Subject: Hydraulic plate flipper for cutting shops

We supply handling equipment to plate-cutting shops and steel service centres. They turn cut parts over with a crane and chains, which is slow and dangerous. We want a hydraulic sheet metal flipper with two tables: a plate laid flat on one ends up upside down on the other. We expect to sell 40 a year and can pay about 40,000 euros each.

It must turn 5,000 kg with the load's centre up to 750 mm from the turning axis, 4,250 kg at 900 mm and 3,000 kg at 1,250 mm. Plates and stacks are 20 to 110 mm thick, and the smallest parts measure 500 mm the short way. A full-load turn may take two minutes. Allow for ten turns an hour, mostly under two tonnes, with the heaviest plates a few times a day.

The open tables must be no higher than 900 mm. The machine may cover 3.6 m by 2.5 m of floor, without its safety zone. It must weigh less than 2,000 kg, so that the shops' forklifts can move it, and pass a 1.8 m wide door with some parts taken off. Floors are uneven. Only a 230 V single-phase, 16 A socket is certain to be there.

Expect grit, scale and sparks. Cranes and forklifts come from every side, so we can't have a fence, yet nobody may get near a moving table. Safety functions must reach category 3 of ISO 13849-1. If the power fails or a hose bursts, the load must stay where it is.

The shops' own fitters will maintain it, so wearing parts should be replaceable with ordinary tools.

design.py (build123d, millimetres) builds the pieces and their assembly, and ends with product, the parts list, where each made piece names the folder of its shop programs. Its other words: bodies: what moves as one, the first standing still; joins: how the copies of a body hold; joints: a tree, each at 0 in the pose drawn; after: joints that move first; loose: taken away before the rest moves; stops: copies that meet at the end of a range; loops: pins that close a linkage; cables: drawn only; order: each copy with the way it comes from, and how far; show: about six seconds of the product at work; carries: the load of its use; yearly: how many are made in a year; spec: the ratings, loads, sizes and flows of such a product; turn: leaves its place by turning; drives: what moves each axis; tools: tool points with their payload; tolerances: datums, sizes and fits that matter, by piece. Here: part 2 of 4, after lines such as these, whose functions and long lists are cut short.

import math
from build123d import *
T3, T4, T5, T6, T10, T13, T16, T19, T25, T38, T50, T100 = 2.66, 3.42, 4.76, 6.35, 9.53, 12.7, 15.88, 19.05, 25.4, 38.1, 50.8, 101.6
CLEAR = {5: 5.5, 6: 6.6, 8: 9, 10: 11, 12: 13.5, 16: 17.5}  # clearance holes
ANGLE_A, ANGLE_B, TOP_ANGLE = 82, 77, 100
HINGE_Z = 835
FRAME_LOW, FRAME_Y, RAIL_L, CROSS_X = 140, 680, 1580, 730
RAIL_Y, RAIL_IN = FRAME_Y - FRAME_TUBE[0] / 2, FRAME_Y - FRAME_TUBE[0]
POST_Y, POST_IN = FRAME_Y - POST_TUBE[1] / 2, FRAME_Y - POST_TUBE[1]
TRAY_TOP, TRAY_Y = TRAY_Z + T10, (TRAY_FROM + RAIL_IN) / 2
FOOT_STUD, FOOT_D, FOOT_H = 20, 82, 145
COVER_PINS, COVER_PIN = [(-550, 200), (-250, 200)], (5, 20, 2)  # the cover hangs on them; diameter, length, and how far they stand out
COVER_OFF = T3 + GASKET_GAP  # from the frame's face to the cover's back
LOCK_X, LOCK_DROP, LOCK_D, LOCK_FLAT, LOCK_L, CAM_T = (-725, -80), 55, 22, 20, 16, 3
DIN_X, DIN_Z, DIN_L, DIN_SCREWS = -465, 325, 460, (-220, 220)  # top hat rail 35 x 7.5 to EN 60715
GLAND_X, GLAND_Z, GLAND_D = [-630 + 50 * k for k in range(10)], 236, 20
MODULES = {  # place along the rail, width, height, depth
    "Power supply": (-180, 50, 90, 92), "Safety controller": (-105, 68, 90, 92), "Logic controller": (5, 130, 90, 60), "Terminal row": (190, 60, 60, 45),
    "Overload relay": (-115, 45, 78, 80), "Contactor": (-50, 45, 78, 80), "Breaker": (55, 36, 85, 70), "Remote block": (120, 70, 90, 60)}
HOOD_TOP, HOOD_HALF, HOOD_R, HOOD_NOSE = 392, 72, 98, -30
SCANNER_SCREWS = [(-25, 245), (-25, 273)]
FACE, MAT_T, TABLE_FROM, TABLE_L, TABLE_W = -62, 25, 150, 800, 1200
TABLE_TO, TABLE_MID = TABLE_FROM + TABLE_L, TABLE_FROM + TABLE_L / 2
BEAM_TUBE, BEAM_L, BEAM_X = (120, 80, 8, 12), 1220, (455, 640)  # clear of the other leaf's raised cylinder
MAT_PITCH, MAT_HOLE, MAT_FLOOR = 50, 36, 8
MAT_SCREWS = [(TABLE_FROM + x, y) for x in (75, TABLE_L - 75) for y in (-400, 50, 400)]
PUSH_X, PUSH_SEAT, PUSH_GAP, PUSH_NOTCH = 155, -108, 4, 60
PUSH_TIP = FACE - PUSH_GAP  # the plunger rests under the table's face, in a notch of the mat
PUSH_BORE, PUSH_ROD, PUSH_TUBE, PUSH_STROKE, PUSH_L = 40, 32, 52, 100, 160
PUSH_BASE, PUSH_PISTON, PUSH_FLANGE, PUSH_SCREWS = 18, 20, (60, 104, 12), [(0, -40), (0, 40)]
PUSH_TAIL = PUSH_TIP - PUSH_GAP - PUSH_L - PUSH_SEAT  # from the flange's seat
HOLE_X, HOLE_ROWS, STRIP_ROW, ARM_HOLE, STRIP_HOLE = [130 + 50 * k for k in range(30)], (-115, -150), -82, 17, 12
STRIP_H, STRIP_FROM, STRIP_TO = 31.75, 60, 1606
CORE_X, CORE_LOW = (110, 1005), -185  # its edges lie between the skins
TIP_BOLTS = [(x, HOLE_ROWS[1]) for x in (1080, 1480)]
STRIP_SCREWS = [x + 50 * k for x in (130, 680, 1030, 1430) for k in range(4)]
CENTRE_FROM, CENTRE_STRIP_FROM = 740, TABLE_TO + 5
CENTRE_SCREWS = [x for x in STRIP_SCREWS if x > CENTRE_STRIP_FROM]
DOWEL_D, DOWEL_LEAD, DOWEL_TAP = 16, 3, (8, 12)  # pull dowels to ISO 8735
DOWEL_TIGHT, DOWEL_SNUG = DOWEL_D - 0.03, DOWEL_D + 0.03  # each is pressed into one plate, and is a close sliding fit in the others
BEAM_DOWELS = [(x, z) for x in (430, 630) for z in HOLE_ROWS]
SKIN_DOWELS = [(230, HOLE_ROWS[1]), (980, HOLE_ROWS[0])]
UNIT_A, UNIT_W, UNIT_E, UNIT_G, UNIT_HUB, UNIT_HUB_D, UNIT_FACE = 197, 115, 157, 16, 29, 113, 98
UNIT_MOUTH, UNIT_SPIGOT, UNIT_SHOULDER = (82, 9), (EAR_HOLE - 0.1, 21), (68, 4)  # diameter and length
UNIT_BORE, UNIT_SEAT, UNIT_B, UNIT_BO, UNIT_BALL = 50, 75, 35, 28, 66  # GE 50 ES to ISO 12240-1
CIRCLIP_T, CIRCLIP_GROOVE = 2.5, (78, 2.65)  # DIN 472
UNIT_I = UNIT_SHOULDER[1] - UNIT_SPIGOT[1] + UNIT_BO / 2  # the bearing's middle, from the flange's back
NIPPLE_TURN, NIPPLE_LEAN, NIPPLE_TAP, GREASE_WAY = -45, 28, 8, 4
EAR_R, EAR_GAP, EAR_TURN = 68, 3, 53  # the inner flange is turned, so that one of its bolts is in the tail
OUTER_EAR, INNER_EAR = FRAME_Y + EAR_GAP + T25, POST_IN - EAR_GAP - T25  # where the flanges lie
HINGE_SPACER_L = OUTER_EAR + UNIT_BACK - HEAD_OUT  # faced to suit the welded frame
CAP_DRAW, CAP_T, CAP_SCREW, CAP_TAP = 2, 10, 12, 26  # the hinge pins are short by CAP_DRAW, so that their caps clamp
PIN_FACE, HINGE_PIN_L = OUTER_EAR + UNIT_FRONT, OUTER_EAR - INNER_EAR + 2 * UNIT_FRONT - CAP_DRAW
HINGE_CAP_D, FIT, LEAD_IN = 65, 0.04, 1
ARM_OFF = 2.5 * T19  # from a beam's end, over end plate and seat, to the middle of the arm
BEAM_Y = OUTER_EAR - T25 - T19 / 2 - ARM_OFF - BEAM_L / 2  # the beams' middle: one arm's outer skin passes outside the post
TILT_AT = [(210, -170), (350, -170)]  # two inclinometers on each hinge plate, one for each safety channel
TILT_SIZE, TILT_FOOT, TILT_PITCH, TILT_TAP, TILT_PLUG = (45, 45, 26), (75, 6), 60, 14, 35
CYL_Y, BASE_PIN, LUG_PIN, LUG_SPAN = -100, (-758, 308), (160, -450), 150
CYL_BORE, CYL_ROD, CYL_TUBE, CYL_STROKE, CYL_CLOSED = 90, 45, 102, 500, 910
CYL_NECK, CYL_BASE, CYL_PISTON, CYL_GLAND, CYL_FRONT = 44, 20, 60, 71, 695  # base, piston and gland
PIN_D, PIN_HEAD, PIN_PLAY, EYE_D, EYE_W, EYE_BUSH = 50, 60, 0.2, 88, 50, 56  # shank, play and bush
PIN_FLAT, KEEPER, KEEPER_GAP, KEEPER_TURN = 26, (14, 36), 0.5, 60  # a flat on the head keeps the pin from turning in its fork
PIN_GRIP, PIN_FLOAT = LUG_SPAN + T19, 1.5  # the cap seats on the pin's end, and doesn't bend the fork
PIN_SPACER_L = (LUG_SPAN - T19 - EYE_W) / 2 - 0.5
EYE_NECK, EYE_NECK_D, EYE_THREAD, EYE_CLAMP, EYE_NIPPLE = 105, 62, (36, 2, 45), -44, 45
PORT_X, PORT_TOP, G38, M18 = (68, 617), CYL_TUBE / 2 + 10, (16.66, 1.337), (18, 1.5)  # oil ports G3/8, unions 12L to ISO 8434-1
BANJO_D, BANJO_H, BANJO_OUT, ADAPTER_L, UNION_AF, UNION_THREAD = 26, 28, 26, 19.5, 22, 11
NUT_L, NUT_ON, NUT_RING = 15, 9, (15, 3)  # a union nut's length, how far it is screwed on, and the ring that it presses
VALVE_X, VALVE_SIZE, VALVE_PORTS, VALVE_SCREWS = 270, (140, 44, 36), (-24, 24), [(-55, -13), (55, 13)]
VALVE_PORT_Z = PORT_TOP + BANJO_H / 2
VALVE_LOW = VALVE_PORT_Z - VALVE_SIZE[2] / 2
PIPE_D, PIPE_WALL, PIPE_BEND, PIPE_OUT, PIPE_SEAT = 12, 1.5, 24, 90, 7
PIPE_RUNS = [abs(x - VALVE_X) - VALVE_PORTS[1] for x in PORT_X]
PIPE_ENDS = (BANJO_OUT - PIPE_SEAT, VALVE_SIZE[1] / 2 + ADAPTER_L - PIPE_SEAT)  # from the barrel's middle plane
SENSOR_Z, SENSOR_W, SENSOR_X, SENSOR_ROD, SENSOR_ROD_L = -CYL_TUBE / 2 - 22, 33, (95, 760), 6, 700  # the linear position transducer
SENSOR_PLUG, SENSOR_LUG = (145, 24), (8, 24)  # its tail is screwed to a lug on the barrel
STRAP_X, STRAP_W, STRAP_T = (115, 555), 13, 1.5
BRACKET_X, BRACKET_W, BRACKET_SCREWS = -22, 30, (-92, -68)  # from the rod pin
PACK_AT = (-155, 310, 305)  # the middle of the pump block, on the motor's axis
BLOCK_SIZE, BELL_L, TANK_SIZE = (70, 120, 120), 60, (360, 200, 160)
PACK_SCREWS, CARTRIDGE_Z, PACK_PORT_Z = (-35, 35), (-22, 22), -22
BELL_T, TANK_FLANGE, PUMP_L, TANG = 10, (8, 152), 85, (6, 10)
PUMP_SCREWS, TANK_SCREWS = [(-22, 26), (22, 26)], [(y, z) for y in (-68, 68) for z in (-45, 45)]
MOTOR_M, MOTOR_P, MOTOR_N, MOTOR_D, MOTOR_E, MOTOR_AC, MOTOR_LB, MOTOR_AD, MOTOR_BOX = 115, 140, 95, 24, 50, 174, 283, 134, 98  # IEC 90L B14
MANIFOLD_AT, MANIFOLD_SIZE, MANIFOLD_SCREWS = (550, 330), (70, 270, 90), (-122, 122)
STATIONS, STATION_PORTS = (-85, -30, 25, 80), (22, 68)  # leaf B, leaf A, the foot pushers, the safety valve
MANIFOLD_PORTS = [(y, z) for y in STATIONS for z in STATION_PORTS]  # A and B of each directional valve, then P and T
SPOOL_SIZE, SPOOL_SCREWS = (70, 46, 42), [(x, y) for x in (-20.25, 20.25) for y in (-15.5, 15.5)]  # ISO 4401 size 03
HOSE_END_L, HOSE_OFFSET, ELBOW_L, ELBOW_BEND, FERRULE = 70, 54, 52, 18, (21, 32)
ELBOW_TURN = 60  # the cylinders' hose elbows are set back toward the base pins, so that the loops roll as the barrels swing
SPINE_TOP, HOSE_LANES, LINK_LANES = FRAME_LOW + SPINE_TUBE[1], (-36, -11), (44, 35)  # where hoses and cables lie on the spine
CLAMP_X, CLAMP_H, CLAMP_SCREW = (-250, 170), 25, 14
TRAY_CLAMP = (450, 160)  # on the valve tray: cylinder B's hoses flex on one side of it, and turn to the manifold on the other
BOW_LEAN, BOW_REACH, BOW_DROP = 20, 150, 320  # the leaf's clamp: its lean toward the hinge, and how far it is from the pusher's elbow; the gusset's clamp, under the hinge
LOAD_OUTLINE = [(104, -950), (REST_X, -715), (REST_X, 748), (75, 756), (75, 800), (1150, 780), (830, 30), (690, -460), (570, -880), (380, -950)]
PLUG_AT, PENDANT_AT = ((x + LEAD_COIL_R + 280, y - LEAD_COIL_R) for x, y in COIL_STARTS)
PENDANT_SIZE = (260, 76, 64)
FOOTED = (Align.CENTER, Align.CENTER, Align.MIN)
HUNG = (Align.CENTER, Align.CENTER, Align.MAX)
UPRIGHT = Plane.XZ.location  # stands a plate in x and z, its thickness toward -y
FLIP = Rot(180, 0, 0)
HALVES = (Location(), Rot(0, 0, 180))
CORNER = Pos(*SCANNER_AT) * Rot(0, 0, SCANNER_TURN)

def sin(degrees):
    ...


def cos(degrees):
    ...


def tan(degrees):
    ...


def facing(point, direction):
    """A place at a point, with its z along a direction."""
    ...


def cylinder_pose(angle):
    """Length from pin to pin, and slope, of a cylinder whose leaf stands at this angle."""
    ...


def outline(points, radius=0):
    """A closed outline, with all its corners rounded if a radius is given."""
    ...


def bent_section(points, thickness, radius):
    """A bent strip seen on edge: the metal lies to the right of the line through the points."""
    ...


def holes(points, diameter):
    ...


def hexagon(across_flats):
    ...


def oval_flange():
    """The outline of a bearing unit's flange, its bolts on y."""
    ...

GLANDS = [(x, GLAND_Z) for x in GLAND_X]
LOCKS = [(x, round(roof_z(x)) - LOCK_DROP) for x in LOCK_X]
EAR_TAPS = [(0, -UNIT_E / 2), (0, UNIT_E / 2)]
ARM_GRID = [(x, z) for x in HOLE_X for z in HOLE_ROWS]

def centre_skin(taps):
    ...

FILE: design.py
def make_centre_tip_skin():
    return centre_skin(TIP_BOLTS)


def make_arm_core():
    x0, x1 = CORE_X
    with BuildPart() as core:
        with BuildSketch():
            add(outline([(x0, FACE - STRIP_H), (x0, CORE_LOW + 15), (x0 + 15, CORE_LOW), (x1 - 20, CORE_LOW), (x1, CORE_LOW + 20), (x1, FACE - STRIP_H)], 3))
            add(holes([p for p in ARM_GRID if p[0] < x1 and p not in BEAM_DOWELS + SKIN_DOWELS], ARM_HOLE), mode=Mode.SUBTRACT)
            add(holes(BEAM_DOWELS, DOWEL_SNUG), mode=Mode.SUBTRACT)
            add(holes(SKIN_DOWELS, DOWEL_TIGHT), mode=Mode.SUBTRACT)
        extrude(amount=T19)
    return core.part


def strip(start, screws):
    with BuildPart() as part:
        with BuildSketch():
            add(outline([(start, FACE - STRIP_H), (STRIP_TO, FACE - STRIP_H), (STRIP_TO, FACE), (start, FACE)]))
            add(holes([(x, STRIP_ROW) for x in screws], CLEAR[10]), mode=Mode.SUBTRACT)
        extrude(amount=T19)
    return part.part


def make_wear_strip():
    return strip(STRIP_FROM, STRIP_SCREWS)


def make_centre_strip():
    return strip(CENTRE_STRIP_FROM, CENTRE_SCREWS)


# Turned pieces; sleeves are outside diameter, bore and length

ARM_SPACER, HINGE_SPACER, PIN_SPACER = (30, ARM_HOLE, T19), (60, UNIT_BORE + 0.3, HINGE_SPACER_L), (PIN_HEAD, PIN_D + 0.3, PIN_SPACER_L)
EDGE_BREAK, CAP_SINK, PIN_RELIEF = 0.5, 27, (PIN_D - 1, 3)


def sleeve(outside, bore, length):
    with BuildPart() as part:
        Cylinder(outside / 2, length, align=FOOTED)
        Hole(bore / 2)
        chamfer(part.edges().filter_by(GeomType.CIRCLE), EDGE_BREAK)
    return part.part


def make_arm_spacer():
    return sleeve(*ARM_SPACER)


def make_hinge_spacer():
    return sleeve(*HINGE_SPACER)


def make_pin_spacer():
    return sleeve(*PIN_SPACER)


def make_hinge_pin():
    with BuildPart() as pin:  # two short pins leave the middle free for the piston rods
        Cylinder((UNIT_BORE - FIT) / 2, HINGE_PIN_L, align=FOOTED)
        chamfer(pin.edges().filter_by(GeomType.CIRCLE), LEAD_IN)
        with Locations((0, 0, 0), (0, 0, HINGE_PIN_L)):
            Cylinder(CAP_SCREW / 2, 2 * CAP_TAP, mode=Mode.SUBTRACT)
    return pin.part


def make_cylinder_pin():
    """Its head stands on z = 0."""
    with BuildPart() as pin:
        Cylinder(PIN_HEAD / 2, CAP_T, align=FOOTED)
        Cylinder(PIN_RELIEF[0] / 2, PIN_RELIEF[1], align=HUNG)
        with Locations((0, 0, -PIN_RELIEF[1])):
            Cylinder((PIN_D - PIN_PLAY) / 2, PIN_GRIP + PIN_FLOAT - PIN_RELIEF[1], align=HUNG)
        rims = pin.edges().filter_by(GeomType.CIRCLE).sort_by(Axis.Z)
        chamfer([rims[0], rims[-1]], LEAD_IN)
        with Locations((PIN_FLAT, 0, 0)):
            Box(PIN_HEAD, PIN_HEAD, CAP_T, align=(Align.MIN, Align.CENTER, Align.MIN), mode=Mode.SUBTRACT)
        with Locations((0, 0, -PIN_GRIP - PIN_FLOAT)):
            Cylinder(CAP_SCREW / 2, CAP_TAP, align=FOOTED, mode=Mode.SUBTRACT)
    return pin.part


def end_cap(diameter):
    with BuildPart() as cap:
        Cylinder(diameter / 2, CAP_T, align=FOOTED)
        chamfer(cap.edges().filter_by(GeomType.CIRCLE), LEAD_IN)
        with Locations((0, 0, CAP_T)):
            CounterSinkHole(CLEAR[CAP_SCREW] / 2, CAP_SINK / 2, counter_sink_angle=90)  # for ISO 10642 M12
    return cap.part


def make_hinge_cap():
    return end_cap(HINGE_CAP_D)


def make_pin_cap():
    return end_cap(PIN_HEAD)


# On the cylinders

def pipe_line(run):
    return [(0, PIPE_ENDS[0]), (0, PIPE_OUT), (run, PIPE_OUT), (run, PIPE_ENDS[1])]


def oil_pipe(run):
    """Steel tube 12 x 1.5 for cutting-ring fittings: out from a port's banjo, along the barrel, and in to the valve."""
    with BuildPart() as pipe:
        with BuildLine():
            FilletPolyline(*pipe_line(run), radius=PIPE_BEND)
        with BuildSketch(Plane.XZ.offset(-PIPE_ENDS[0])):
            Circle(PIPE_D / 2)
            Circle(PIPE_D / 2 - PIPE_WALL, mode=Mode.SUBTRACT)
        sweep()
    return pipe.part


def make_base_pipe():
    return oil_pipe(PIPE_RUNS[0])


def make_gland_pipe():
    return oil_pipe(PIPE_RUNS[1])


SADDLE_Z, SENSOR_R = (SENSOR_Z + 10, SENSOR_Z + 30), 3


def strapped(grow=0):
    """The outline that a tie takes round barrel and transducer, drawn about the barrel's axis."""
    r, corner = CYL_TUBE / 2, Vector(SENSOR_W / 2 - SENSOR_R, SENSOR_Z - SENSOR_W / 2 + SENSOR_R)
    lean = math.degrees(math.atan2(-corner.Y, corner.X) - math.acos((r - SENSOR_R) / corner.length))
    outward, under = Vector(cos(lean), -sin(lean)), corner - (0, SENSOR_R + grow)
    with BuildSketch(mode=Mode.PRIVATE) as shape:
        with BuildLine() as half:
            RadiusArc((0, r + grow), (r + grow) * outward, r + grow)
            Line((r + grow) * outward, corner + (SENSOR_R + grow) * outward)
            RadiusArc(corner + (SENSOR_R + grow) * outward, under, SENSOR_R + grow)
            Line(under, (0, under.Y))
            mirror(half.line, Plane.YZ)
        make_face()
    return shape.sketch


def make_transducer_saddle():
    """Seats the transducer on the barrel, under the tie."""
    with BuildPart() as saddle:
        with BuildSketch():
            add(strapped())
            with Locations((0, sum(SADDLE_Z) / 2)):
                Rectangle(CYL_TUBE, SADDLE_Z[1] - SADDLE_Z[0], mode=Mode.INTERSECT)
            Circle(CYL_TUBE / 2, mode=Mode.SUBTRACT)
            with Locations((0, SENSOR_Z)):
                Rectangle(SENSOR_W + 0.4, SENSOR_W, mode=Mode.SUBTRACT)
        extrude(amount=T13)
    return saddle.part


BRACKET_LINE = [(-EYE_NECK + 3, EYE_CLAMP), (BRACKET_X, EYE_CLAMP), (BRACKET_X, SENSOR_Z - 14)]
BRACKET_BEND = 4


def make_transducer_bracket():
    with BuildPart() as bracket:
        with BuildSketch(Plane.XZ):
            add(bent_section(BRACKET_LINE, T4, BRACKET_BEND))
        extrude(amount=BRACKET_W / 2, both=True)
        with Locations(*[(x, 0, EYE_CLAMP) for x in BRACKET_SCREWS]):
            Hole(CLEAR[8] / 2, 2 * T4)
        with BuildSketch(Plane.YZ.offset(BRACKET_X)):
            with Locations((0, BRACKET_LINE[-1][1])):
                SlotCenterToCenter(2 * (SENSOR_Z - BRACKET_LINE[-1][1]), CLEAR[6], rotation=90)  # open, so that the transducer goes in from below
        extrude(amount=-T4, mode=Mode.SUBTRACT)
    return bracket.part


# Screws and nuts; heads are diameter, height and key

CAP_HEADS = {5: (8.5, 5, 4), 6: (10, 6, 5), 8: (13, 8, 6), 10: (16, 10, 8), 12: (18, 12, 10)}
HEAD_SINK, WASHER_T, TOOTHED_T, WIDE_T, PANEL_NUT = 8, 1.5, 0.7, 1.6, 5
BUTTON_HEADS = {5: (9.5, 2.75, 3), 6: (10.5, 3.3, 4), 8: (14, 4.4, 5), 10: (17.5, 5.5, 6), 16: (33, 8.8, 10)}
SUNK_HEADS = {12: (26.88, 7.44, 8)}


def cap_screw(d, length):
    head, height, key = CAP_HEADS[d]
    with BuildPart() as screw:
        Cylinder(head / 2, height, align=FOOTED)
        Cylinder(d / 2, length, align=HUNG)
        with BuildSketch(Plane.XY.offset(height)):
            add(hexagon(key))
        extrude(amount=-0.55 * height, mode=Mode.SUBTRACT)
    return screw.part


def button_screw(d, length):
    head, height, key = BUTTON_HEADS[d]
    with BuildPart() as screw:
        with BuildSketch(Plane.XZ):
            with BuildLine():
                Polyline((0.6 * key, height), (0, height), (0, -length), (d / 2, -length), (d / 2, 0), (head / 2, 0), (head / 2, 0.2 * height))
                RadiusArc((head / 2, 0.2 * height), (0.6 * key, height), -0.6 * head)
            make_face()
        revolve(axis=Axis.Z)
        with BuildSketch(Plane.XY.offset(height)):
            add(hexagon(key))
        extrude(amount=-0.6 * height, mode=Mode.SUBTRACT)
    return screw.part


def hex_nut(d, across_flats, height):
    with BuildPart() as nut:
        extrude(hexagon(across_flats), height)
        Hole(d / 2)
    return nut.part


def lock_nut(d, across_flats, height, overall):
    """With a nylon insert."""
    with BuildPart() as nut:
        extrude(hexagon(across_flats), height)
        Cylinder(0.46 * across_flats, overall, align=FOOTED)
        Hole(d / 2)
    return nut.part


def hex_bolt(length, d=16, across_flats=24, height=10):
    with BuildPart() as bolt:
        extrude(hexagon(across_flats), height)
        Cylinder(d / 2, length, align=HUNG)
    return bolt.part


def countersunk_screw(d, length):
    head, height, key = SUNK_HEADS[d]
    with BuildPart() as screw:
        with BuildSketch(Plane.XZ):
            add(outline([(0, 0), (head / 2, 0), (d / 2, -height), (d / 2, -length), (0, -length)]))
        revolve(axis=Axis.Z)
        extrude(hexagon(key), -0.58 * height, mode=Mode.SUBTRACT)
    return screw.part


def make_cover_pin():
    d, length, _ = COVER_PIN
    with BuildPart() as pin:
        Cylinder(d / 2, length, align=HUNG)
        chamfer(pin.edges().filter_by(GeomType.CIRCLE), 0.5)
        Hole(0.3 * d)
        Box(0.6, d, length, align=(Align.CENTER, Align.MAX, Align.MAX), mode=Mode.SUBTRACT)
    return pin.part


def dowel(length):
    """The end that is struck, with its thread for the puller, lies at z = 0."""
    with BuildPart() as pin:
        Cylinder(DOWEL_D / 2, length - DOWEL_LEAD, align=HUNG)
        chamfer(pin.edges().sort_by(Axis.Z)[-1], EDGE_BREAK)
        with Locations((0, 0, -length)):
            Cone(DOWEL_D / 2 - DOWEL_LEAD * tan(15), DOWEL_D / 2, DOWEL_LEAD, align=FOOTED)
        Hole(DOWEL_TAP[0] / 2, DOWEL_TAP[1])
    return pin.part


NIPPLE_STUD = 5.5


def make_grease_nipple():
    """To DIN 71412 A, M6."""
    with BuildPart() as nipple:
        with BuildSketch(Plane.XZ):
            add(outline([(0, -NIPPLE_STUD), (2.4, -NIPPLE_STUD), (3, 0.6 - NIPPLE_STUD), (3, 3), (2.45, 4.4), (2.45, 5.8), (3.25, 6.8), (3.25, 7.9), (1.6, 10.5), (0, 10.5)]))
        revolve(axis=Axis.Z)
        with BuildSketch():
            add(hexagon(7), rotation=30)
        extrude(amount=3)
        with Locations((0, 0, 10.5)):
            Cylinder(1, 1, mode=Mode.SUBTRACT)
        with Locations((0, 0, 9.6)):
            Sphere(0.9)  # the ball that closes it
        with Locations((0, 0, 3)):
            Cylinder(1.25, NIPPLE_STUD + 3, align=HUNG, mode=Mode.SUBTRACT)
    return nipple.part


def washer(outside, bore, thickness):
    with BuildPart() as part:
        Cylinder(outside / 2, thickness, align=FOOTED)
        Hole(bore / 2)
    return part.part


def make_levelling_foot():
    with BuildPart() as foot:
        with BuildSketch(Plane.XZ):
            add(outline([(0, 0), (FOOT_D / 2, 0), (FOOT_D / 2, 6), (FOOT_D / 2 - 8, 13), (14, 20), (FOOT_STUD / 2, 22), (FOOT_STUD / 2, FOOT_H - 1.5), (FOOT_STUD / 2 - 1.5, FOOT_H), (0, FOOT_H)]))
        revolve(axis=Axis.Z)
        with BuildSketch(Plane.XY.offset(22)):
            add(hexagon(24))
        extrude(amount=12)
    return foot.part


def make_ring_mat():
    rings = [(TABLE_FROM + MAT_PITCH * (i + 0.5), MAT_PITCH * (j + (i + 1) % 2 / 2) - TABLE_W / 2) for i in range(TABLE_L // MAT_PITCH) for j in range(i % 2, TABLE_W // MAT_PITCH)]
    with BuildPart() as mat:
        with BuildSketch():
            with Locations((TABLE_MID, 0)):
                RectangleRounded(TABLE_L, TABLE_W, 15)
            add(holes([(PUSH_X, CYL_Y)], PUSH_NOTCH), mode=Mode.SUBTRACT)
        extrude(amount=MAT_T)
        with Locations(*[(x, y, MAT_T) for x, y in MAT_SCREWS]):
            CounterBoreHole(CLEAR[6] / 2, MAT_HOLE / 2, MAT_T - MAT_FLOOR)
        with Locations(*[p for p in rings if min(math.dist(p, q) for q in MAT_SCREWS) > MAT_HOLE + 4 and math.dist(p, (PUSH_X, CYL_Y)) > (PUSH_NOTCH + MAT_HOLE) / 2 + 4]):
            Cylinder(MAT_HOLE / 2, MAT_T, align=FOOTED, mode=Mode.SUBTRACT)
    return mat.part


# Hinge bearings: a flange's back lies on z = 0

HUB_BEVEL = (UNIT_HUB_D - UNIT_FACE) / 2 * tan(NIPPLE_LEAN)
HUB_NIPPLE = Rot(0, 0, NIPPLE_TURN) * Pos((UNIT_HUB_D + UNIT_FACE) / 4, 0, UNIT_HUB - HUB_BEVEL / 2) * Rot(0, NIPPLE_LEAN, 0)
HUB_GREASE_L = 36
CIRCLIP_Z = UNIT_I + UNIT_BO / 2


def make_bearing_housing():
    """Its spigot takes the load across, so that the two bolts only hold it on."""
    (spigot, deep), (mouth, recess), (bore, shoulder) = UNIT_SPIGOT, UNIT_MOUTH, UNIT_SHOULDER
    with BuildPart() as housing:
        extrude(oval_flange(), UNIT_G)
        with BuildSketch(Plane.XZ):
            add(outline([(0, -deep), (spigot / 2 - LEAD_IN, -deep), (spigot / 2, LEAD_IN - deep), (spigot / 2, 0), (UNIT_HUB_D / 2, 0),
                         (UNIT_HUB_D / 2, UNIT_HUB - HUB_BEVEL), (UNIT_FACE / 2, UNIT_HUB), (0, UNIT_HUB)]))
        revolve(axis=Axis.Z)
        with BuildSketch(Plane.XZ):
            add(outline([(0, -deep), (bore / 2, -deep), (bore / 2, shoulder - deep), (UNIT_SEAT / 2, shoulder - deep), (UNIT_SEAT / 2, UNIT_HUB - recess - LEAD_IN),
                         (UNIT_SEAT / 2 + LEAD_IN, UNIT_HUB - recess), (mouth / 2, UNIT_HUB - recess), (mouth / 2, UNIT_HUB), (0, UNIT_HUB)]))
        revolve(axis=Axis.Z, mode=Mode.SUBTRACT)
        with Locations((0, 0, CIRCLIP_Z)):
            Cylinder(CIRCLIP_GROOVE[0] / 2, CIRCLIP_GROOVE[1], align=FOOTED, mode=Mode.SUBTRACT)
        with Locations(HUB_NIPPLE):
            Hole(3, NIPPLE_TAP)
            Hole(GREASE_WAY / 2, HUB_GREASE_L)
        extrude(holes(EAR_TAPS, CLEAR[16]), UNIT_G, mode=Mode.SUBTRACT)
    return housing.part


def make_bearing_outer_ring():
    with BuildPart() as ring:  # its seals and grease groove aren't drawn
        with Locations((0, 0, UNIT_I)):
            Cylinder(UNIT_SEAT / 2, UNIT_BO)
            chamfer(ring.edges().filter_by(GeomType.CIRCLE), 1)
            Sphere(UNIT_BALL / 2 + 0.05, mode=Mode.SUBTRACT)
    return ring.part


def make_bearing_inner_ring():
    with BuildPart() as ring:
        with Locations((0, 0, UNIT_I)):
            Sphere(UNIT_BALL / 2)
            Cylinder(UNIT_BALL, UNIT_B, mode=Mode.INTERSECT)
            Cylinder(UNIT_BORE / 2, UNIT_B, mode=Mode.SUBTRACT)
        chamfer(ring.edges().filter_by(GeomType.CIRCLE).group_by(SortBy.RADIUS)[0], 0.6)
    return ring.part


def make_bearing_circlip():
    outer, gap = CIRCLIP_GROOVE[0] / 2, 10
    with BuildPart() as ring:
        with BuildSketch():
            Circle(outer)
            with Locations((0, -1.3)):
                Circle(outer - 5.3, mode=Mode.SUBTRACT)  # it thins toward its lugs
            with Locations((0, 3.9 - outer)):
                RectangleRounded(gap + 14, 7.8, 2)
            Circle(outer, mode=Mode.INTERSECT)
            Rectangle(gap, 2 * outer, align=(Align.CENTER, Align.MAX), mode=Mode.SUBTRACT)
            add(holes([(side * (gap / 2 + 3), 4.5 - outer) for side in (-1, 1)], 3), mode=Mode.SUBTRACT)  # for the pliers
        extrude(amount=CIRCLIP_T)
    return ring.part


# Cylinder, with its valve and transducer

ALONG_X = Rot(0, 90, 0)
ALONG_Y = Rot(-90, 0, 0)
PORT_DEPTH, OIL_WAY, TAIL_TAP = 12, 8, 10
EYE_NIPPLES = [Rot(0, side * EYE_NIPPLE, 0) * Pos(0, 0, EYE_D / 2) for side in (-1, 1)]  # on the barrel's eye, and on the rod's


def make_cylinder_barrel():
    with BuildPart() as barrel:
        with BuildSketch(Plane.XY):
            bore, gland = CYL_NECK + CYL_BASE, CYL_FRONT - CYL_GLAND
            add(outline([(CYL_NECK, 0), (CYL_NECK, CYL_TUBE / 2 - 6), (CYL_NECK + 6, CYL_TUBE / 2), (CYL_FRONT - 2, CYL_TUBE / 2), (CYL_FRONT, CYL_TUBE / 2 - 2),
                         (CYL_FRONT, CYL_ROD / 2 + 0.05), (gland, CYL_ROD / 2 + 0.05), (gland, CYL_BORE / 2), (bore, CYL_BORE / 2), (bore, 0)]))
        revolve(axis=Axis.X)
        with BuildSketch(Plane.XZ):
            Circle(EYE_D / 2)
            Rectangle(CYL_NECK + 2, 0.8 * EYE_D, align=(Align.MIN, Align.CENTER))
            Circle(EYE_BUSH / 2, mode=Mode.SUBTRACT)
        extrude(amount=EYE_W / 2, both=True)
        with Locations(EYE_NIPPLES[0]):
            Hole(3, NIPPLE_TAP)
            Hole(GREASE_WAY / 2, EYE_D / 2)
        with Locations((SENSOR_X[0], 0, -CYL_BORE / 2 - 1)):
            Box(*SENSOR_LUG, SENSOR_W / 3 - SENSOR_Z - CYL_BORE / 2, align=(Align.MAX, Align.CENTER, Align.MAX))
        with Locations(Pos(SENSOR_X[0], 0, SENSOR_Z) * ALONG_X):
            Hole(CLEAR[6] / 2, SENSOR_LUG[0])
        with Locations(*[(x, 0, PORT_TOP) for x in PORT_X]):
            Cylinder(14, PORT_TOP - CYL_BORE / 2 - 1, align=HUNG)
            Hole(G38[0] / 2, PORT_DEPTH)
            Hole(4, PORT_TOP - CYL_BORE / 2 + 3)
        with Locations((VALVE_X, 0, VALVE_LOW)):
            Box(*VALVE_SIZE[:2], VALVE_LOW - CYL_BORE / 2 - 1, align=HUNG)  # the valve's pad
            with Locations(*VALVE_SCREWS):
                Hole(3, 10)
    return barrel.part


def make_piston_rod():
    """Its origin is the rod pin."""
    tail, (thread, _, reach) = CYL_NECK + CYL_BASE - CYL_CLOSED, EYE_THREAD
    with BuildPart() as rod:
        with BuildSketch(Plane.XY):
            add(outline([(tail, 0), (tail, CYL_BORE / 2 - 0.05), (tail + CYL_PISTON, CYL_BORE / 2 - 0.05), (tail + CYL_PISTON, CYL_ROD / 2), (-EYE_NECK, CYL_ROD / 2),
                         (-EYE_NECK, thread / 2), (reach - EYE_NECK, thread / 2), (reach - EYE_NECK, 0)]))
        revolve(axis=Axis.X)
    return rod.part


def make_rod_eye():
    with BuildPart() as eye:
        with BuildSketch(Plane.XZ):
            Circle(EYE_D / 2)
            Rectangle(EYE_NECK / 2, EYE_NECK_D - 6, align=(Align.MAX, Align.CENTER))
            Circle(EYE_BUSH / 2, mode=Mode.SUBTRACT)
        extrude(amount=EYE_W / 2, both=True)
        with Locations(EYE_NIPPLES[1]):
            Hole(3, NIPPLE_TAP)
            Hole(GREASE_WAY / 2, EYE_D / 2)
        with Locations(Pos(-EYE_NECK, 0, 0) * ALONG_X):
            Cylinder(EYE_NECK_D / 2, 62, align=FOOTED)
        with Locations((-EYE_NECK, 0, EYE_CLAMP)):
            Box(50, EYE_W, 24, align=(Align.MIN, Align.CENTER, Align.MIN))  # the clamp that locks it on the rod
        with Locations(Pos(-EYE_NECK, 0, 0) * ALONG_X):
            Cylinder(EYE_THREAD[0] / 2, EYE_THREAD[2] + 3, align=FOOTED, mode=Mode.SUBTRACT)
        with Locations(*[(x, 0, EYE_CLAMP) for x in BRACKET_SCREWS]):
            Cylinder(4, 16, align=FOOTED, mode=Mode.SUBTRACT)
    return eye.part


def make_eye_bush():
    """Its axis is y, and its grease hole faces z."""
    with BuildPart() as bush:
        with Locations(UPRIGHT):
            Cylinder(EYE_BUSH / 2, EYE_W)
            Cylinder(PIN_D / 2, EYE_W, mode=Mode.SUBTRACT)
            chamfer(bush.edges().filter_by(GeomType.CIRCLE), EDGE_BREAK)
            Cylinder(PIN_D / 2 + 0.8, GREASE_WAY + 1, mode=Mode.SUBTRACT)  # grease groove
        Cylinder(GREASE_WAY / 2, EYE_BUSH, align=FOOTED, mode=Mode.SUBTRACT)
    return bush.part


def make_pusher_barrel():
    """Its flange bears on z = 0, and its port is in its tail. The return spring isn't drawn."""
    with BuildPart() as barrel:
        with BuildSketch():
            RectangleRounded(*PUSH_FLANGE[:2], 12)
            add(holes(PUSH_SCREWS, CLEAR[8]), mode=Mode.SUBTRACT)
        extrude(amount=PUSH_FLANGE[2])
        with Locations((0, 0, PUSH_TAIL)):
            Cylinder(PUSH_TUBE / 2, PUSH_L, align=FOOTED)
        with Locations((0, 0, PUSH_TAIL + PUSH_BASE)):
            Cylinder(PUSH_BORE / 2, PUSH_PISTON + PUSH_STROKE, align=FOOTED, mode=Mode.SUBTRACT)
            Cylinder(PUSH_ROD / 2 + 0.05, PUSH_L, align=FOOTED, mode=Mode.SUBTRACT)
        with Locations(Pos(0, 0, PUSH_TAIL) * FLIP):
            Hole(G38[0] / 2, PORT_DEPTH)
            Hole(OIL_WAY / 2, PUSH_BASE)
    return barrel.part


def make_pusher_plunger():
    with BuildPart() as plunger:
        with Locations((0, 0, PUSH_TAIL + PUSH_BASE)):
            Cylinder(PUSH_BORE / 2 - 0.05, PUSH_PISTON, align=FOOTED)
            Cylinder(PUSH_ROD / 2, PUSH_TIP - PUSH_SEAT - PUSH_TAIL - PUSH_BASE, align=FOOTED)
        fillet(plunger.edges().sort_by(Axis.Z)[-1], 3)
    return plunger.part

def make_counterbalance_valve():
    """Its origin is the barrel's axis under its middle; the pipes enter at one side, the hoses at the other."""
    length, width, height = VALVE_SIZE
    with BuildPart() as valve:
        with Locations((0, 0, VALVE_LOW)):
            Box(length, width, height, align=FOOTED)
        for end in (-1, 1):
            cartridge = facing((end * length / 2, -end * 7, VALVE_PORT_Z), (end, 0, 0))
            with BuildSketch(Plane(cartridge)):
                add(hexagon(22))
            extrude(amount=18)
            with Locations(cartridge):
                Cylinder(7, 38, align=FOOTED)  # the cap of its setting screw
        with Locations(*[facing((x, side * width / 2, VALVE_PORT_Z), (0, side, 0)) for x in VALVE_PORTS for side in (-1, 1)]):
            Hole(G38[0] / 2, PORT_DEPTH)
            Hole(OIL_WAY / 2, width)
        with Locations(*[(x, y, VALVE_LOW + height) for x, y in VALVE_SCREWS]):
            CounterBoreHole(CLEAR[6] / 2, 5.5, HEAD_SINK)
    return valve.part


BANJO_MOUTH = Pos(0, -BANJO_OUT, BANJO_H / 2) * UPRIGHT


def make_port_elbow():
    """The body of a banjo fitting G3/8 to 12L; it stands on z = 0, and the pipe leaves toward -y."""
    with BuildPart() as body:
        Cylinder(BANJO_D / 2, BANJO_H, align=FOOTED)
        with Locations(BANJO_MOUTH):
            Cylinder(M18[0] / 2, BANJO_OUT, align=HUNG)
            Cylinder(PIPE_D / 2, PIPE_SEAT, align=HUNG, mode=Mode.SUBTRACT)
            Cylinder(OIL_WAY / 2, BANJO_OUT, align=HUNG, mode=Mode.SUBTRACT)
        Hole(G38[0] / 2 + 0.1)
        with Locations((0, 0, BANJO_H / 2)):
            Cylinder(BANJO_D / 2 - 2.5, BANJO_H / 2, mode=Mode.SUBTRACT)  # the oil goes round the bolt
    return body.part


def make_banjo_bolt():
    """Its head bears on z = 0."""
    length = BANJO_H + PORT_DEPTH - 1
    with BuildPart() as bolt:
        extrude(hexagon(UNION_AF), 8)
        Cylinder(G38[0] / 2, length, align=HUNG)
        with Locations((0, 0, -length)):
            Cylinder(OIL_WAY / 2 + 0.5, length - BANJO_H / 4, align=FOOTED, mode=Mode.SUBTRACT)
        with Locations(Pos(0, 0, -BANJO_H / 2) * UPRIGHT):
            Cylinder(OIL_WAY / 2, BANJO_D, mode=Mode.SUBTRACT)
    return bolt.part


def make_port_adapter():
    """A stud coupling G3/8 to 12L; it and the fittings on it are drawn with the port's face at z = 0."""
    with BuildPart() as adapter:
        Cylinder(G38[0] / 2, PORT_DEPTH - 1, align=HUNG)
        extrude(hexagon(UNION_AF), ADAPTER_L - UNION_THREAD)
        Cylinder(M18[0] / 2, ADAPTER_L, align=FOOTED)
        with Locations((0, 0, ADAPTER_L)):
            CounterBoreHole(OIL_WAY / 2, PIPE_D / 2, PIPE_SEAT)
    return adapter.part


def union_nut(bore, cutting_ring=False):
    """The mouth of the coupling that it is screwed onto lies at z = 0."""
    with BuildPart() as nut:
        with BuildSketch(Plane.XY.offset(-NUT_ON)):
            add(hexagon(UNION_AF))
        extrude(amount=NUT_L)
        with Locations((0, 0, NUT_RING[1])):
            Cylinder(M18[0] / 2, NUT_L, align=HUNG, mode=Mode.SUBTRACT)
        if cutting_ring:
            Cylinder(NUT_RING[0] / 2, NUT_RING[1], align=FOOTED)
        Hole(bore / 2)
    return nut.part


def hose_tail(line):
    """A sealing cone with the collar that its swivel nut presses, a stem along the line, and a crimped ferrule at the line's end."""
    with BuildPart() as tail:
        with BuildLine(Plane.YZ) as stem:
            FilletPolyline(*line, radius=ELBOW_BEND) if len(line) > 2 else Line(*line)
        path = stem.wire()
        with BuildSketch(Plane.XY.offset(line[0][1])):
            Circle(PIPE_D / 2)
            Circle(OIL_WAY / 2, mode=Mode.SUBTRACT)
        sweep(path=path)
        with BuildSketch(Plane.XY.offset(ADAPTER_L)):
            Circle(NUT_RING[0] / 2)
            Circle(OIL_WAY / 2, mode=Mode.SUBTRACT)
        extrude(amount=NUT_RING[1])
        with BuildSketch(Plane(origin=path @ 1, z_dir=path % 1)):
            Circle(FERRULE[0] / 2)
            Circle(OIL_WAY / 2, mode=Mode.SUBTRACT)
        extrude(amount=-FERRULE[1])
    return tail.part


def make_hose_end():
    return hose_tail([(0, ADAPTER_L - PIPE_SEAT), (0, HOSE_END_L)])


def make_hose_elbow():
    """The hose leaves along y."""
    return hose_tail([(0, ADAPTER_L - PIPE_SEAT), (0, HOSE_OFFSET), (ELBOW_L, HOSE_OFFSET)])


def make_transducer_body():
    with BuildPart() as body:
        with BuildSketch(Plane.YZ.offset(SENSOR_X[0])):
            RectangleRounded(SENSOR_W, SENSOR_W, SENSOR_R)
            with GridLocations(SENSOR_W, 13, 2, 2):
                Rectangle(4, 3, mode=Mode.SUBTRACT)  # clamp grooves of the profile
        extrude(amount=SENSOR_X[1] - SENSOR_X[0])
        with Locations(Pos(SENSOR_PLUG[0], 0, 0) * UPRIGHT):
            Cylinder(7.5, SENSOR_W / 2 + SENSOR_PLUG[1], align=FOOTED)  # M12 plug
        with Locations(Pos(SENSOR_X[1], 0, 0) * ALONG_X):
            Cylinder(SENSOR_ROD / 2 + 0.05, SENSOR_X[1] - SENSOR_X[0] - 2 * TAIL_TAP, align=HUNG, mode=Mode.SUBTRACT)
        with Locations(Pos(SENSOR_X[0], 0, 0) * ALONG_X):
            Cylinder(3, TAIL_TAP, align=FOOTED, mode=Mode.SUBTRACT)
    return body.part


def make_transducer_rod():
    """Its collar bears on z = 0."""
    with BuildPart() as rod:
        Cylinder(SENSOR_ROD / 2, SENSOR_ROD_L, align=HUNG)
        Cylinder(6, 6, align=HUNG)
        Cylinder(3, 12, align=FOOTED)
    return rod.part


def make_inclinometer():
    """It stands on z = 0, with its M12 plug toward x."""
    with BuildPart() as sensor:
        with BuildSketch():
            RectangleRounded(TILT_SIZE[0], TILT_FOOT[0], 5)
            add(holes([(0, side * TILT_PITCH / 2) for side in (-1, 1)], CLEAR[6]), mode=Mode.SUBTRACT)
        extrude(amount=TILT_FOOT[1])
        with BuildSketch():
            RectangleRounded(*TILT_SIZE[:2], 5)
        extrude(amount=TILT_SIZE[2])
        with Locations(Pos(0, 0, TILT_SIZE[2] / 2) * ALONG_X):
            Cylinder(7.5, TILT_SIZE[0] / 2 + TILT_PLUG, align=FOOTED)
    return sensor.part


def make_cable_tie():
    with BuildPart() as tie:
        with BuildSketch():
            add(strapped(STRAP_T))
            add(strapped(), mode=Mode.SUBTRACT)
        extrude(amount=STRAP_W / 2, both=True)
        with Locations(Rot(0, 0, 180) * Pos(CYL_TUBE / 2 + 0.5, 0, 0) * ALONG_X):
            Box(STRAP_W + 4, 12, 9, align=FOOTED)  # its head
    return tie.part


# Power pack, drawn about the pump block's middle: the motor toward -x, the tank toward +x

MOTOR_FACE = -BLOCK_SIZE[0] / 2 - BELL_L
TANK_X, TANK_TOP, TANK_WALL, NECK_D, NECK_H = BLOCK_SIZE[0] / 2, TANK_SIZE[2] / 2, 2, 30, 8
GEAR_D, GEAR_W = 38, 12
FILTER_HEAD, FILTER_PORT = (56, 38), (36, 0, 19)
FILLER_AT, FILTER_AT, G14 = (285, -60), (230, 55), (13.16, 1.337)
MOTOR_SCREWS = [(MOTOR_M / 2 * cos(a), MOTOR_M / 2 * sin(a)) for a in range(45, 360, 90)]


def make_pump_motor():
    with BuildPart() as motor:  # windings and bearings are one with the case
        with BuildSketch(Plane.YZ.offset(MOTOR_FACE - 47)):
            Circle(0.44 * MOTOR_AC)
            with PolarLocations(0.45 * MOTOR_AC, 24):
                Rectangle(0.1 * MOTOR_AC, 3)
        extrude(amount=47 + 0.4 * MOTOR_AC - MOTOR_LB)
        with Locations(Pos(MOTOR_FACE, 0, 0) * ALONG_X):
            Cylinder(MOTOR_P / 2, 47, align=HUNG)
            Cylinder(MOTOR_N / 2, 3, align=FOOTED)  # spigot
        with Locations((MOTOR_FACE - MOTOR_BOX - 10, MOTOR_AD, 0)):
            Box(MOTOR_BOX, MOTOR_AD - 0.35 * MOTOR_AC, MOTOR_BOX, align=(Align.CENTER, Align.MAX, Align.CENTER))  # terminal box
        with Locations(Pos(MOTOR_FACE - MOTOR_BOX - 10, MOTOR_AD, 0) * ALONG_Y):
            Hole(GLAND_D / 2, 10)
        with Locations(Pos(MOTOR_FACE - MOTOR_BOX - 10, MOTOR_AD - 26, MOTOR_BOX / 2 + 20) * ALONG_X):
            Cylinder(22.5, MOTOR_BOX)  # run capacitor
        with Locations(ALONG_X):
            Cylinder(MOTOR_D / 2 + 0.05, 4 * MOTOR_LB, mode=Mode.SUBTRACT)
        with Locations(*[Pos(MOTOR_FACE, y, z) * ALONG_X for y, z in MOTOR_SCREWS]):
            Hole(4, 15)
    return motor.part


def make_motor_cowl():
    with BuildPart() as cowl:
        with Locations(Pos(MOTOR_FACE - MOTOR_LB, 0, 0) * ALONG_X):
            Cylinder(MOTOR_AC / 2, 0.4 * MOTOR_AC, align=FOOTED)
        fillet(cowl.edges().group_by(Axis.X)[0], 9)
        offset(amount=-2, openings=cowl.faces().sort_by(Axis.X)[-1])
        with BuildSketch(Plane.YZ.offset(MOTOR_FACE - MOTOR_LB)):
            with PolarLocations(46, 12):
                SlotOverall(44, 8)
        extrude(amount=2, mode=Mode.SUBTRACT)  # air grille
    return cowl.part


def make_motor_shaft():
    with BuildPart() as shaft:
        with Locations(Pos(MOTOR_FACE + MOTOR_E, 0, 0) * ALONG_X):
            Cylinder(MOTOR_D / 2, MOTOR_E + MOTOR_LB - 17, align=HUNG)
            Box(MOTOR_D, TANG[0] + 0.1, TANG[1] + 1, align=HUNG, mode=Mode.SUBTRACT)  # takes the pump's tang
        with BuildSketch(Plane.YZ.offset(MOTOR_FACE - MOTOR_LB + 20)):
            Circle(17)
            with PolarLocations(38, 7):
                Rectangle(50, 3)
        extrude(amount=28)  # fan
    return shaft.part


def make_pump_block():
    """Bell housing and port block, with the relief and check valve cartridges."""
    with BuildPart() as block:
        Box(*BLOCK_SIZE)
        with Locations((TANK_X, 0, 0)):
            Box(*TANK_FLANGE, BLOCK_SIZE[2], align=(Align.MAX, Align.CENTER, Align.CENTER))
        with Locations(Pos(MOTOR_FACE, 0, 0) * ALONG_X):
            Cylinder(MOTOR_P / 2, BELL_T, align=FOOTED)
            Cylinder(40, BELL_L, align=FOOTED)
            Cylinder(MOTOR_N / 2 + 0.02, 4, align=FOOTED, mode=Mode.SUBTRACT)
            Cylinder(MOTOR_D / 2 + 2, BELL_L + BLOCK_SIZE[0], align=FOOTED, mode=Mode.SUBTRACT)
        with BuildSketch(Plane.XZ.offset(BLOCK_SIZE[1] / 2)):
            with Locations(*[(-5, z) for z in CARTRIDGE_Z]):
                add(hexagon(24))
        extrude(amount=22)
        with Locations(facing((0, BLOCK_SIZE[1] / 2, PACK_PORT_Z), (0, 1, 0))):
            Hole(G38[0] / 2, PORT_DEPTH)
        with Locations((0, 0, BLOCK_SIZE[2] / 2)):
            Hole(G14[0] / 2, PORT_DEPTH)
        with Locations(*[facing((0, y, -BLOCK_SIZE[2] / 2), (0, 0, -1)) for y in PACK_SCREWS]):
            Hole(5, 20)
        with Locations(*[Pos(MOTOR_FACE, y, z) * ALONG_X for y, z in MOTOR_SCREWS]):
            Hole(CLEAR[8] / 2, BELL_T)
        with Locations(*[Pos(TANK_X, y, z) * ALONG_X for y, z in PUMP_SCREWS]):
            Hole(4, 20)
        with Locations(*[Pos(TANK_X, y, z) * ALONG_X for y, z in TANK_SCREWS]):
            Hole(CLEAR[6] / 2, TANK_FLANGE[0])
    return block.part


def make_gear_pump():
    """With its suction pipe and strainer."""
    with BuildPart() as pump:
        with BuildSketch(Plane.YZ.offset(TANK_X)):
            RectangleRounded(68, 80, 14)
            add(holes(PUMP_SCREWS, CLEAR[8]), mode=Mode.SUBTRACT)
        extrude(amount=PUMP_L)
        with Locations(Pos(TANK_X, 0, 0) * ALONG_X):
            Cylinder(MOTOR_D / 2 + 0.05, PUMP_L - 15, align=FOOTED, mode=Mode.SUBTRACT)
        with Locations(Pos(TANK_X + PUMP_L / 2, 0, 0) * ALONG_X):
            Cylinder(GEAR_D / 2 + 0.05, GEAR_W + 0.1, mode=Mode.SUBTRACT)  # the gear's chamber
        with Locations(Pos(TANK_X + PUMP_L, 0, -28) * ALONG_X):
            Cylinder(9, 30, align=FOOTED)
        with Locations(Pos(TANK_X + PUMP_L + 30, 0, -28) * ALONG_X):
            Cylinder(22, 70, align=FOOTED)
    return pump.part


def make_pump_shaft():
    with BuildPart() as shaft:
        with Locations(Pos(MOTOR_FACE + MOTOR_E + 1, 0, 0) * ALONG_X):
            Cylinder(MOTOR_D / 2, TANK_X + PUMP_L - 16 - MOTOR_FACE - MOTOR_E - 1, align=FOOTED)
            Box(MOTOR_D - 2, *TANG, align=HUNG)
        with Locations(Pos(TANK_X + PUMP_L / 2, 0, 0) * ALONG_X):
            Cylinder(GEAR_D / 2, GEAR_W)
    return shaft.part


def make_oil_tank():
    length, width, height = TANK_SIZE
    with BuildPart() as tank:
        with BuildSketch(Plane.YZ.offset(TANK_X)):
            RectangleRounded(width, height, 10)
        extrude(amount=length)
        with BuildSketch(Plane.YZ.offset(TANK_X + 12)):
            RectangleRounded(width - 2 * TANK_WALL, height - 2 * TANK_WALL, 10 - TANK_WALL)
        extrude(amount=length - 12 - TANK_WALL, mode=Mode.SUBTRACT)
        with Locations(Pos(TANK_X, 0, 0) * ALONG_X):
            Hole(55, 13)
        with Locations(*[Pos(TANK_X, y, z) * ALONG_X for y, z in TANK_SCREWS]):
            Hole(3, 10)
        with Locations((*FILLER_AT, TANK_TOP), (*FILTER_AT, TANK_TOP)):
            Cylinder(19, NECK_H, align=FOOTED)
            Hole(NECK_D / 2, NECK_H)
    return tank.part


def make_filler_cap():
    with BuildPart() as cap:
        Cylinder(20, 18, align=FOOTED)
        fillet(cap.edges().group_by(Axis.Z)[-1], 4)
        Cylinder(NECK_D / 2, NECK_H, align=HUNG)
    return cap.part


def make_return_filter():
    with BuildPart() as unit:
        Cylinder(FILTER_HEAD[0] / 2, FILTER_HEAD[1], align=FOOTED)
        chamfer(unit.edges().group_by(Axis.Z)[-1], 3)
        with Locations(Pos(*FILTER_PORT) * ALONG_X):
            Cylinder(14, FILTER_PORT[0], align=HUNG)
            Hole(G38[0] / 2, PORT_DEPTH)
        Cylinder(NECK_D / 2, NECK_H, align=HUNG)
        Cylinder(13, 110, align=HUNG)
    return unit.part


def make_pressure_gauge():
    with BuildPart() as gauge:
        Cylinder(G14[0] / 2, PORT_DEPTH - 1, align=HUNG)
        extrude(hexagon(17), 22)
        with Locations(Pos(0, 0, 50) * ALONG_Y):
            Cylinder(31.5, 28)
    return gauge.part


def make_manifold():
    """Its P and T galleries run from the inlet section, which holds the bypass compensator, under all four valves."""
    length, _, height = MANIFOLD_SIZE
    with BuildPart() as manifold:
        Box(*MANIFOLD_SIZE, align=FOOTED)
        with Locations(*[(0, y, height) for y in MANIFOLD_SCREWS]):
            CounterBoreHole(CLEAR[8] / 2, 7, HEAD_SINK)
        with Locations(*[(x, station + y, height) for station in STATIONS for x, y in SPOOL_SCREWS]):
            Hole(2.5, 10)
        with Locations(*[facing((-length / 2, y, z), (-1, 0, 0)) for y, z in MANIFOLD_PORTS]):
            Hole(G38[0] / 2, PORT_DEPTH)
        with BuildSketch(Plane.YZ.offset(length / 2)):
            with Locations((STATIONS[-1], height / 2)):
                add(hexagon(27))
        extrude(amount=20)
    return manifold.part


COIL_L, COIL_D, MONITOR_D, COIL_Z, PLUG_TOP = 62, 40, 30, 23, 78


def solenoid_valve(diameters):
    """With a coil or a spool monitor of this diameter at each end."""
    with BuildPart() as valve:
        Box(*SPOOL_SIZE, align=FOOTED)
        for end, d in zip((-1, 1), diameters):
            with Locations(facing((end * SPOOL_SIZE[0] / 2, 0, COIL_Z), (end, 0, 0))):
                Cylinder(d / 2, COIL_L, align=FOOTED)
                Cylinder(13, COIL_L + 12, align=FOOTED)
            with Locations((end * (SPOOL_SIZE[0] + COIL_L) / 2, 0, PLUG_TOP)):
                Box(28, 28, PLUG_TOP - COIL_Z, align=HUNG)  # plug to EN 175301-803
        extrude(holes(SPOOL_SCREWS, CLEAR[5]), SPOOL_SIZE[2], mode=Mode.SUBTRACT)
    return valve.part


def make_directional_valve():
    return solenoid_valve((COIL_D, COIL_D))


def make_safety_valve():
    return solenoid_valve((MONITOR_D, COIL_D))


# Electrics and cabinet fittings

SCANNER_LOW, SCANNER_STEP, SCANNER_WAIST, SCANNER_BACK, SCANNER_PLUG = 230, 252, 298, -58, (30, 256)
SCANNER_PLAN = [(SCANNER_BACK, -53), (54, -53), (54, 53), (SCANNER_BACK, 53)]
LAMP_R, LAMP_BASE, LAMP_H, LAMP_STUD = 30, 10, 76, 16


def make_safety_scanner():
    with BuildPart() as scanner:
        with BuildSketch(Plane.XY.offset(SCANNER_LOW)):
            add(outline(SCANNER_PLAN, 12))
        extrude(amount=SCANNER_WAIST - SCANNER_LOW)
        with Locations((0, 0, SCANNER_STEP)):
            Box(120, 120, 60, align=(Align.MIN, Align.CENTER, Align.MIN), mode=Mode.SUBTRACT)  # seat of the optics cover
        with Locations((SCANNER_SCREWS[0][0], 0, (SCANNER_SCREWS[0][1] + SCANNER_SCREWS[1][1]) / 2)):
            Box(24, 2 * (HOOD_HALF - T4) - 0.4, 46)  # mounting lugs
        with Locations(*[facing((x, side * (HOOD_HALF - T4), z), (0, side, 0)) for x, z in SCANNER_SCREWS for side in (-1, 1)]):
            Hole(2.5, 10)
        with Locations(Pos(SCANNER_BACK, 0, SCANNER_PLUG[1]) * ALONG_X):
            Cylinder(8, SCANNER_PLUG[0], align=HUNG)  # M12 plug
    return scanner.part


def make_scanner_window():
    """The optics cover, with the display under its window."""
    with BuildPart() as window:
        with BuildSketch(Plane.XY.offset(SCANNER_STEP)):
            add(outline(SCANNER_PLAN, 12))
            Rectangle(120, 120, align=(Align.MIN, Align.CENTER), mode=Mode.INTERSECT)
        extrude(amount=SCANNER_WAIST - SCANNER_STEP)
        with Locations((0, 0, SCANNER_WAIST)):
            Cylinder(46, 4, align=FOOTED)
            Cone(35, 47, 46, align=FOOTED)
        with Locations((0, 0, SCANNER_WAIST + 46)):
            Cylinder(49, 10, align=FOOTED)
    return window.part


def make_lamp_base():
    with BuildPart() as base:
        Cylinder(LAMP_R, LAMP_BASE, align=FOOTED)
        Cylinder(11, LAMP_STUD, align=HUNG)
    return base.part


def make_lamp_dome():
    with BuildPart() as dome:
        with Locations((0, 0, LAMP_BASE)):
            Cone(LAMP_R, LAMP_R - 4, LAMP_H - LAMP_BASE, align=FOOTED)
        fillet(dome.edges().group_by(Axis.Z)[-1], 12)
        offset(amount=-2, openings=dome.faces().sort_by(Axis.Z)[0])
    return dome.part


def make_lock_barrel():
    with BuildPart() as barrel:
        Cylinder(LOCK_D / 2, LOCK_L, align=HUNG)
        Box(LOCK_D, LOCK_FLAT, 2 * LOCK_L, mode=Mode.INTERSECT)
        Cylinder(14, 5, align=FOOTED)
        chamfer(barrel.edges().group_by(Axis.Z)[-1], 2)
        Cylinder(7, 5, align=FOOTED, mode=Mode.SUBTRACT)
        Box(8, 8, 4, align=FOOTED)  # takes the key
        with Locations((0, 0, -LOCK_L)):
            Hole(3, 10)
    return barrel.part


def make_lock_cam():
    """Cranked; it reaches along x behind the cabinet's lip."""
    grip = T3 + COVER_OFF + T5
    with BuildPart() as cam:
        with BuildSketch(Plane.XZ):
            add(bent_section([(-9, -LOCK_L), (17, -LOCK_L), (24, -grip), (38, -grip)], CAM_T, 1))
        extrude(amount=9, both=True)
        Hole(CLEAR[6] / 2)
    return cam.part


def make_cable_gland():
    with BuildPart() as gland:
        Cylinder(12, 27, align=FOOTED)
        fillet(gland.edges().group_by(Axis.Z)[-1], 4)
        extrude(hexagon(25), 17)
        Cylinder(GLAND_D / 2, 8, align=HUNG)
        Hole(6.5)
    return gland.part


def make_din_rail():
    with BuildPart() as rail:
        with BuildSketch(Plane.YZ):
            add(outline([(-17.5, 7.5), (-12.5, 7.5), (-12.5, 1), (12.5, 1), (12.5, 7.5), (17.5, 7.5), (17.5, 6.5), (13.5, 6.5), (13.5, 0), (-13.5, 0), (-13.5, 6.5), (-17.5, 6.5)]))
        extrude(amount=DIN_L / 2, both=True)
        extrude(holes([(x, 0) for x in DIN_SCREWS], CLEAR[5]), 1, mode=Mode.SUBTRACT)
    return rail.part


def module(name):
    """A unit that clips on the top hat rail, with a stepped row of terminals above and below."""
    _, width, height, depth = MODULES[name]
    with BuildPart() as unit:
        with Locations((0, 0, 3)):
            Box(width, height, 0.7 * depth, align=FOOTED)
            Box(width, 0.55 * height, depth, align=FOOTED)
        Box(width, 33.8, 7.5, align=FOOTED, mode=Mode.SUBTRACT)
        with Locations((0, 0, 6.4)):
            Box(width, 35, 1.1, align=FOOTED, mode=Mode.SUBTRACT)  # its catches hook under the rail's flanges
        with Locations((0, 0, 3 + 0.7 * depth)):
            with GridLocations(12, 0.78 * height, int(width // 12), 2):
                Hole(2.5, 4)
    return unit.part


def make_stop_button():
    with BuildPart() as button:
        with Locations((0, 0, 20)):
            Cylinder(20, 19, align=FOOTED)
        fillet(button.edges().group_by(Axis.Z)[-1], 8)
        Cylinder(14.75, 11, align=FOOTED)
        Cylinder(11, 20, align=FOOTED)
        Cylinder(11, 12, align=HUNG)
    return button.part


def make_main_switch_knob():
    with BuildPart() as knob:
        with BuildSketch():
            RectangleRounded(48, 48, 3)
        extrude(amount=5)
        Cylinder(18, 14, align=FOOTED)
        Box(10, 42, 28, align=FOOTED)
        Cylinder(11, 12, align=HUNG)
    return knob.part


STOP_BLOCK, SWITCH_BLOCK, RING_L = (30, 42, 40), (48, 48, 45), 12


def contact_block(size):
    """The part of a panel switch behind the cover, with the ring that screws onto its front part."""
    with BuildPart() as block:
        with Locations((0, 0, -T3)):
            Cylinder(14.5, RING_L, align=HUNG)
            Hole(11, RING_L - 1)
        with Locations((0, 0, -T3 - RING_L)):
            Box(*size, align=HUNG)
    return block.part


PLUG_R = 29


def make_mains_plug():
    """To IEC 60309, 16 A; the cord comes in at the origin, along x."""
    with BuildPart() as plug:
        with BuildSketch():
            add(outline([(0, 0), (0, 12), (22, 15), (30, 23), (80, 25), (80, PLUG_R), (90, PLUG_R), (90, 22), (126, 22), (126, 19), (92, 19), (92, 0)]))
        revolve(axis=Axis.X)
        with BuildSketch(Plane.YZ.offset(92)):
            with PolarLocations(8.75, 3, start_angle=-90):
                Circle(2.5)
        extrude(amount=30)
    return plug.part


def make_control_pendant():
    """Start, enable and direction buttons and a stop button; the lead comes in at the origin, along x."""
    length, width, height = PENDANT_SIZE
    with BuildPart() as pendant:
        with Locations((40 + length / 2, 0, 0)):
            Box(length, width, height)
        fillet(pendant.edges(), 8)
        with Locations(ALONG_X):
            Cone(9, 16, 40, align=FOOTED)
        with Locations(*[(80 + 45 * k, 0, height / 2) for k in range(4)]):
            Cylinder(14.5, 9, align=FOOTED)
        with Locations((length + 5, 0, height / 2)):
            Cylinder(12, 16, align=FOOTED)
        with Locations((length + 5, 0, height / 2 + 16)):
            Cone(20, 16, 12, align=FOOTED)
    return pendant.part


# The work: two flame-cut blanks

def workpiece(thickness):
    with BuildPart() as plate:
        extrude(outline(LOAD_OUTLINE, 10), thickness)
    return plate.part


def make_thick_workpiece():
    return workpiece(T50)


def make_thin_workpiece():
    return workpiece(T38)


# Places

SIDES = (-1, 1)
ANGLES = (ANGLE_A, ANGLE_B)
LEAVES = [half * Pos(0, 0, HINGE_Z) * Rot(0, -angle, 0) for half, angle in zip(HALVES, ANGLES)]
BASES = [half * Pos(BASE_PIN[0], CYL_Y, BASE_PIN[1]) for half in HALVES]
BARRELS = [base * Rot(0, -cylinder_pose(angle)[1], 0) for base, angle in zip(BASES, ANGLES)]
RODS = [barrel * Pos(cylinder_pose(angle)[0], 0, 0) for barrel, angle in zip(BARRELS, ANGLES)]
EYES = [base * HALVES[1] for base in BASES] + RODS
PINS = [eye * Rot(0, 90, 0) for eye in EYES[:2]] + [leaf * Pos(LUG_PIN[0], CYL_Y, LUG_PIN[1]) * Rot(0, -KEEPER_TURN, 0) for leaf in LEAVES]  # x points at the keeper
BUSHES = [end * Rot(0, side * EYE_NIPPLE, 0) for side, ends in zip(SIDES, (BARRELS, RODS)) for end in ends]
VALVES = [barrel * Pos(VALVE_X, 0, 0) * half for barrel, half in zip(BARRELS, HALVES)]  # both have their pipes on the near side, and their hoses on the far one
PORTS = [barrel * Pos(x, 0, PORT_TOP) * half for barrel, half in zip(BARRELS, HALVES) for x in PORT_X]
PIPES = [port * Pos(0, 0, BANJO_H / 2) * turn for port, turn in zip(PORTS, (FLIP, HALVES[1], HALVES[1], FLIP))]
PIPE_NUTS = [pipe * Pos(x, y + PIPE_SEAT) * ALONG_Y for pipe, run in zip(PIPES, 2 * PIPE_RUNS) for x, y in zip((0, run), PIPE_ENDS)]
VALVE_TAPS = [valve * Pos(x, side * VALVE_SIZE[1] / 2, VALVE_PORT_Z) * turn for valve in VALVES for side, turn in zip(SIDES, (UPRIGHT, ALONG_Y)) for x in VALVE_PORTS]
POSTS = [half * Pos(0, 0, HINGE_Z) * UPRIGHT for half in HALVES]  # z runs outward along the hinge
UNITS = [leaf * HALVES[1] * UPRIGHT * place for leaf in LEAVES for place in (Pos(0, 0, -INNER_EAR) * Rot(0, 0, -EAR_TURN), Pos(0, 0, OUTER_EAR))]
TILTS = [leaf * Pos(x, -INNER_EAR, z) * HALVES[1] * UPRIGHT for leaf in LEAVES for x, z in TILT_AT]  # their plugs point at the hinge
PUSHERS = [leaf * Pos(PUSH_X, CYL_Y, PUSH_SEAT) for leaf in LEAVES]
ARMS = [leaf * Pos(0, BEAM_Y + side * (BEAM_L / 2 + ARM_OFF), 0) for leaf in LEAVES for side in SIDES]
PLAIN_ARMS, HINGE_ARMS = ARMS[::2], ARMS[1::2]
CENTRE_ARMS = [leaf * Pos(0, CYL_Y + LUG_SPAN / 2, 0) for leaf in LEAVES]
CORNERS = [half * CORNER for half in HALVES]
COVERS = [half * Pos(0, -FRAME_Y - COVER_OFF - T3, 0) * UPRIGHT for half in HALVES]  # z runs outward from the cover's face
BACKS = [half * Pos(0, -RAIL_IN, 0) * UPRIGHT for half in HALVES]  # z runs from the back wall into the cabinet
LOCK_PLACES = [place * Pos(x, z) * Rot(0, 0, 90) for place in COVERS for x, z in LOCKS]
GLAND_PLACES = [back * Pos(x, z, -T5) * Rot(180, 0, 0) for back in BACKS for x, z in GLANDS]
PACK, STAND = Pos(*PACK_AT), Pos(PACK_AT[0], PACK_AT[1], TRAY_TOP)
MOTOR_GLAND = PACK * Pos(MOTOR_FACE - MOTOR_BOX - 10, MOTOR_AD, 0) * ALONG_Y
MANIFOLD = Pos(*MANIFOLD_AT, TRAY_TOP)
SPOOLS = [MANIFOLD * Pos(0, y, MANIFOLD_SIZE[2]) for y in STATIONS]
FILTER = PACK * Pos(*FILTER_AT, TANK_TOP + NECK_H)
HOSE_ENDS = [*(MANIFOLD * facing((-MANIFOLD_SIZE[0] / 2, y, z), (-1, 0, 0)) for y, z in MANIFOLD_PORTS), FILTER * Pos(*FILTER_PORT) * ALONG_X]
HOSE_ELBOWS = [*(tap * Rot(0, 0, ELBOW_TURN) for tap in VALVE_TAPS[2:4]), *(tap * Rot(0, 0, -ELBOW_TURN) for tap in VALVE_TAPS[6:]),
               PACK * Pos(0, BLOCK_SIZE[1] / 2, PACK_PORT_Z) * ALONG_Y * Rot(0, 0, -90)]
CLAMPS = [*(Pos(x, 0, SPINE_TOP) for x in CLAMP_X), Pos(*TRAY_CLAMP, TRAY_TOP)]
PUSHER_PORTS = [pusher * Pos(0, 0, PUSH_TAIL) * FLIP for pusher in PUSHERS]
# The hinge loops' clamps: x runs from the bracket's root along the hinge, y along the hose and away from the loop, and z toward the nuts
BOW_UPRIGHT = Plane(origin=(0, 0, 0), x_dir=(0, 1, 0), z_dir=(-1, 0, 0)).location
LEAF_BOWS = [leaf * Pos(PUSH_X, -INNER_EAR, PUSH_SEAT + PUSH_TAIL - HOSE_OFFSET) * Rot(0, -BOW_LEAN, 0) * Pos(0, 0, BOW_REACH) * BOW_UPRIGHT for leaf in LEAVES]
POST_BOWS = [half * Pos(0, T25 - POST_IN, HINGE_Z - BOW_DROP) * BOW_UPRIGHT for half in HALVES]
BOWS = POST_BOWS + LEAF_BOWS
PLUG, PENDANT = Pos(*PLUG_AT, PLUG_R), Pos(*PENDANT_AT, PENDANT_SIZE[2] / 2)
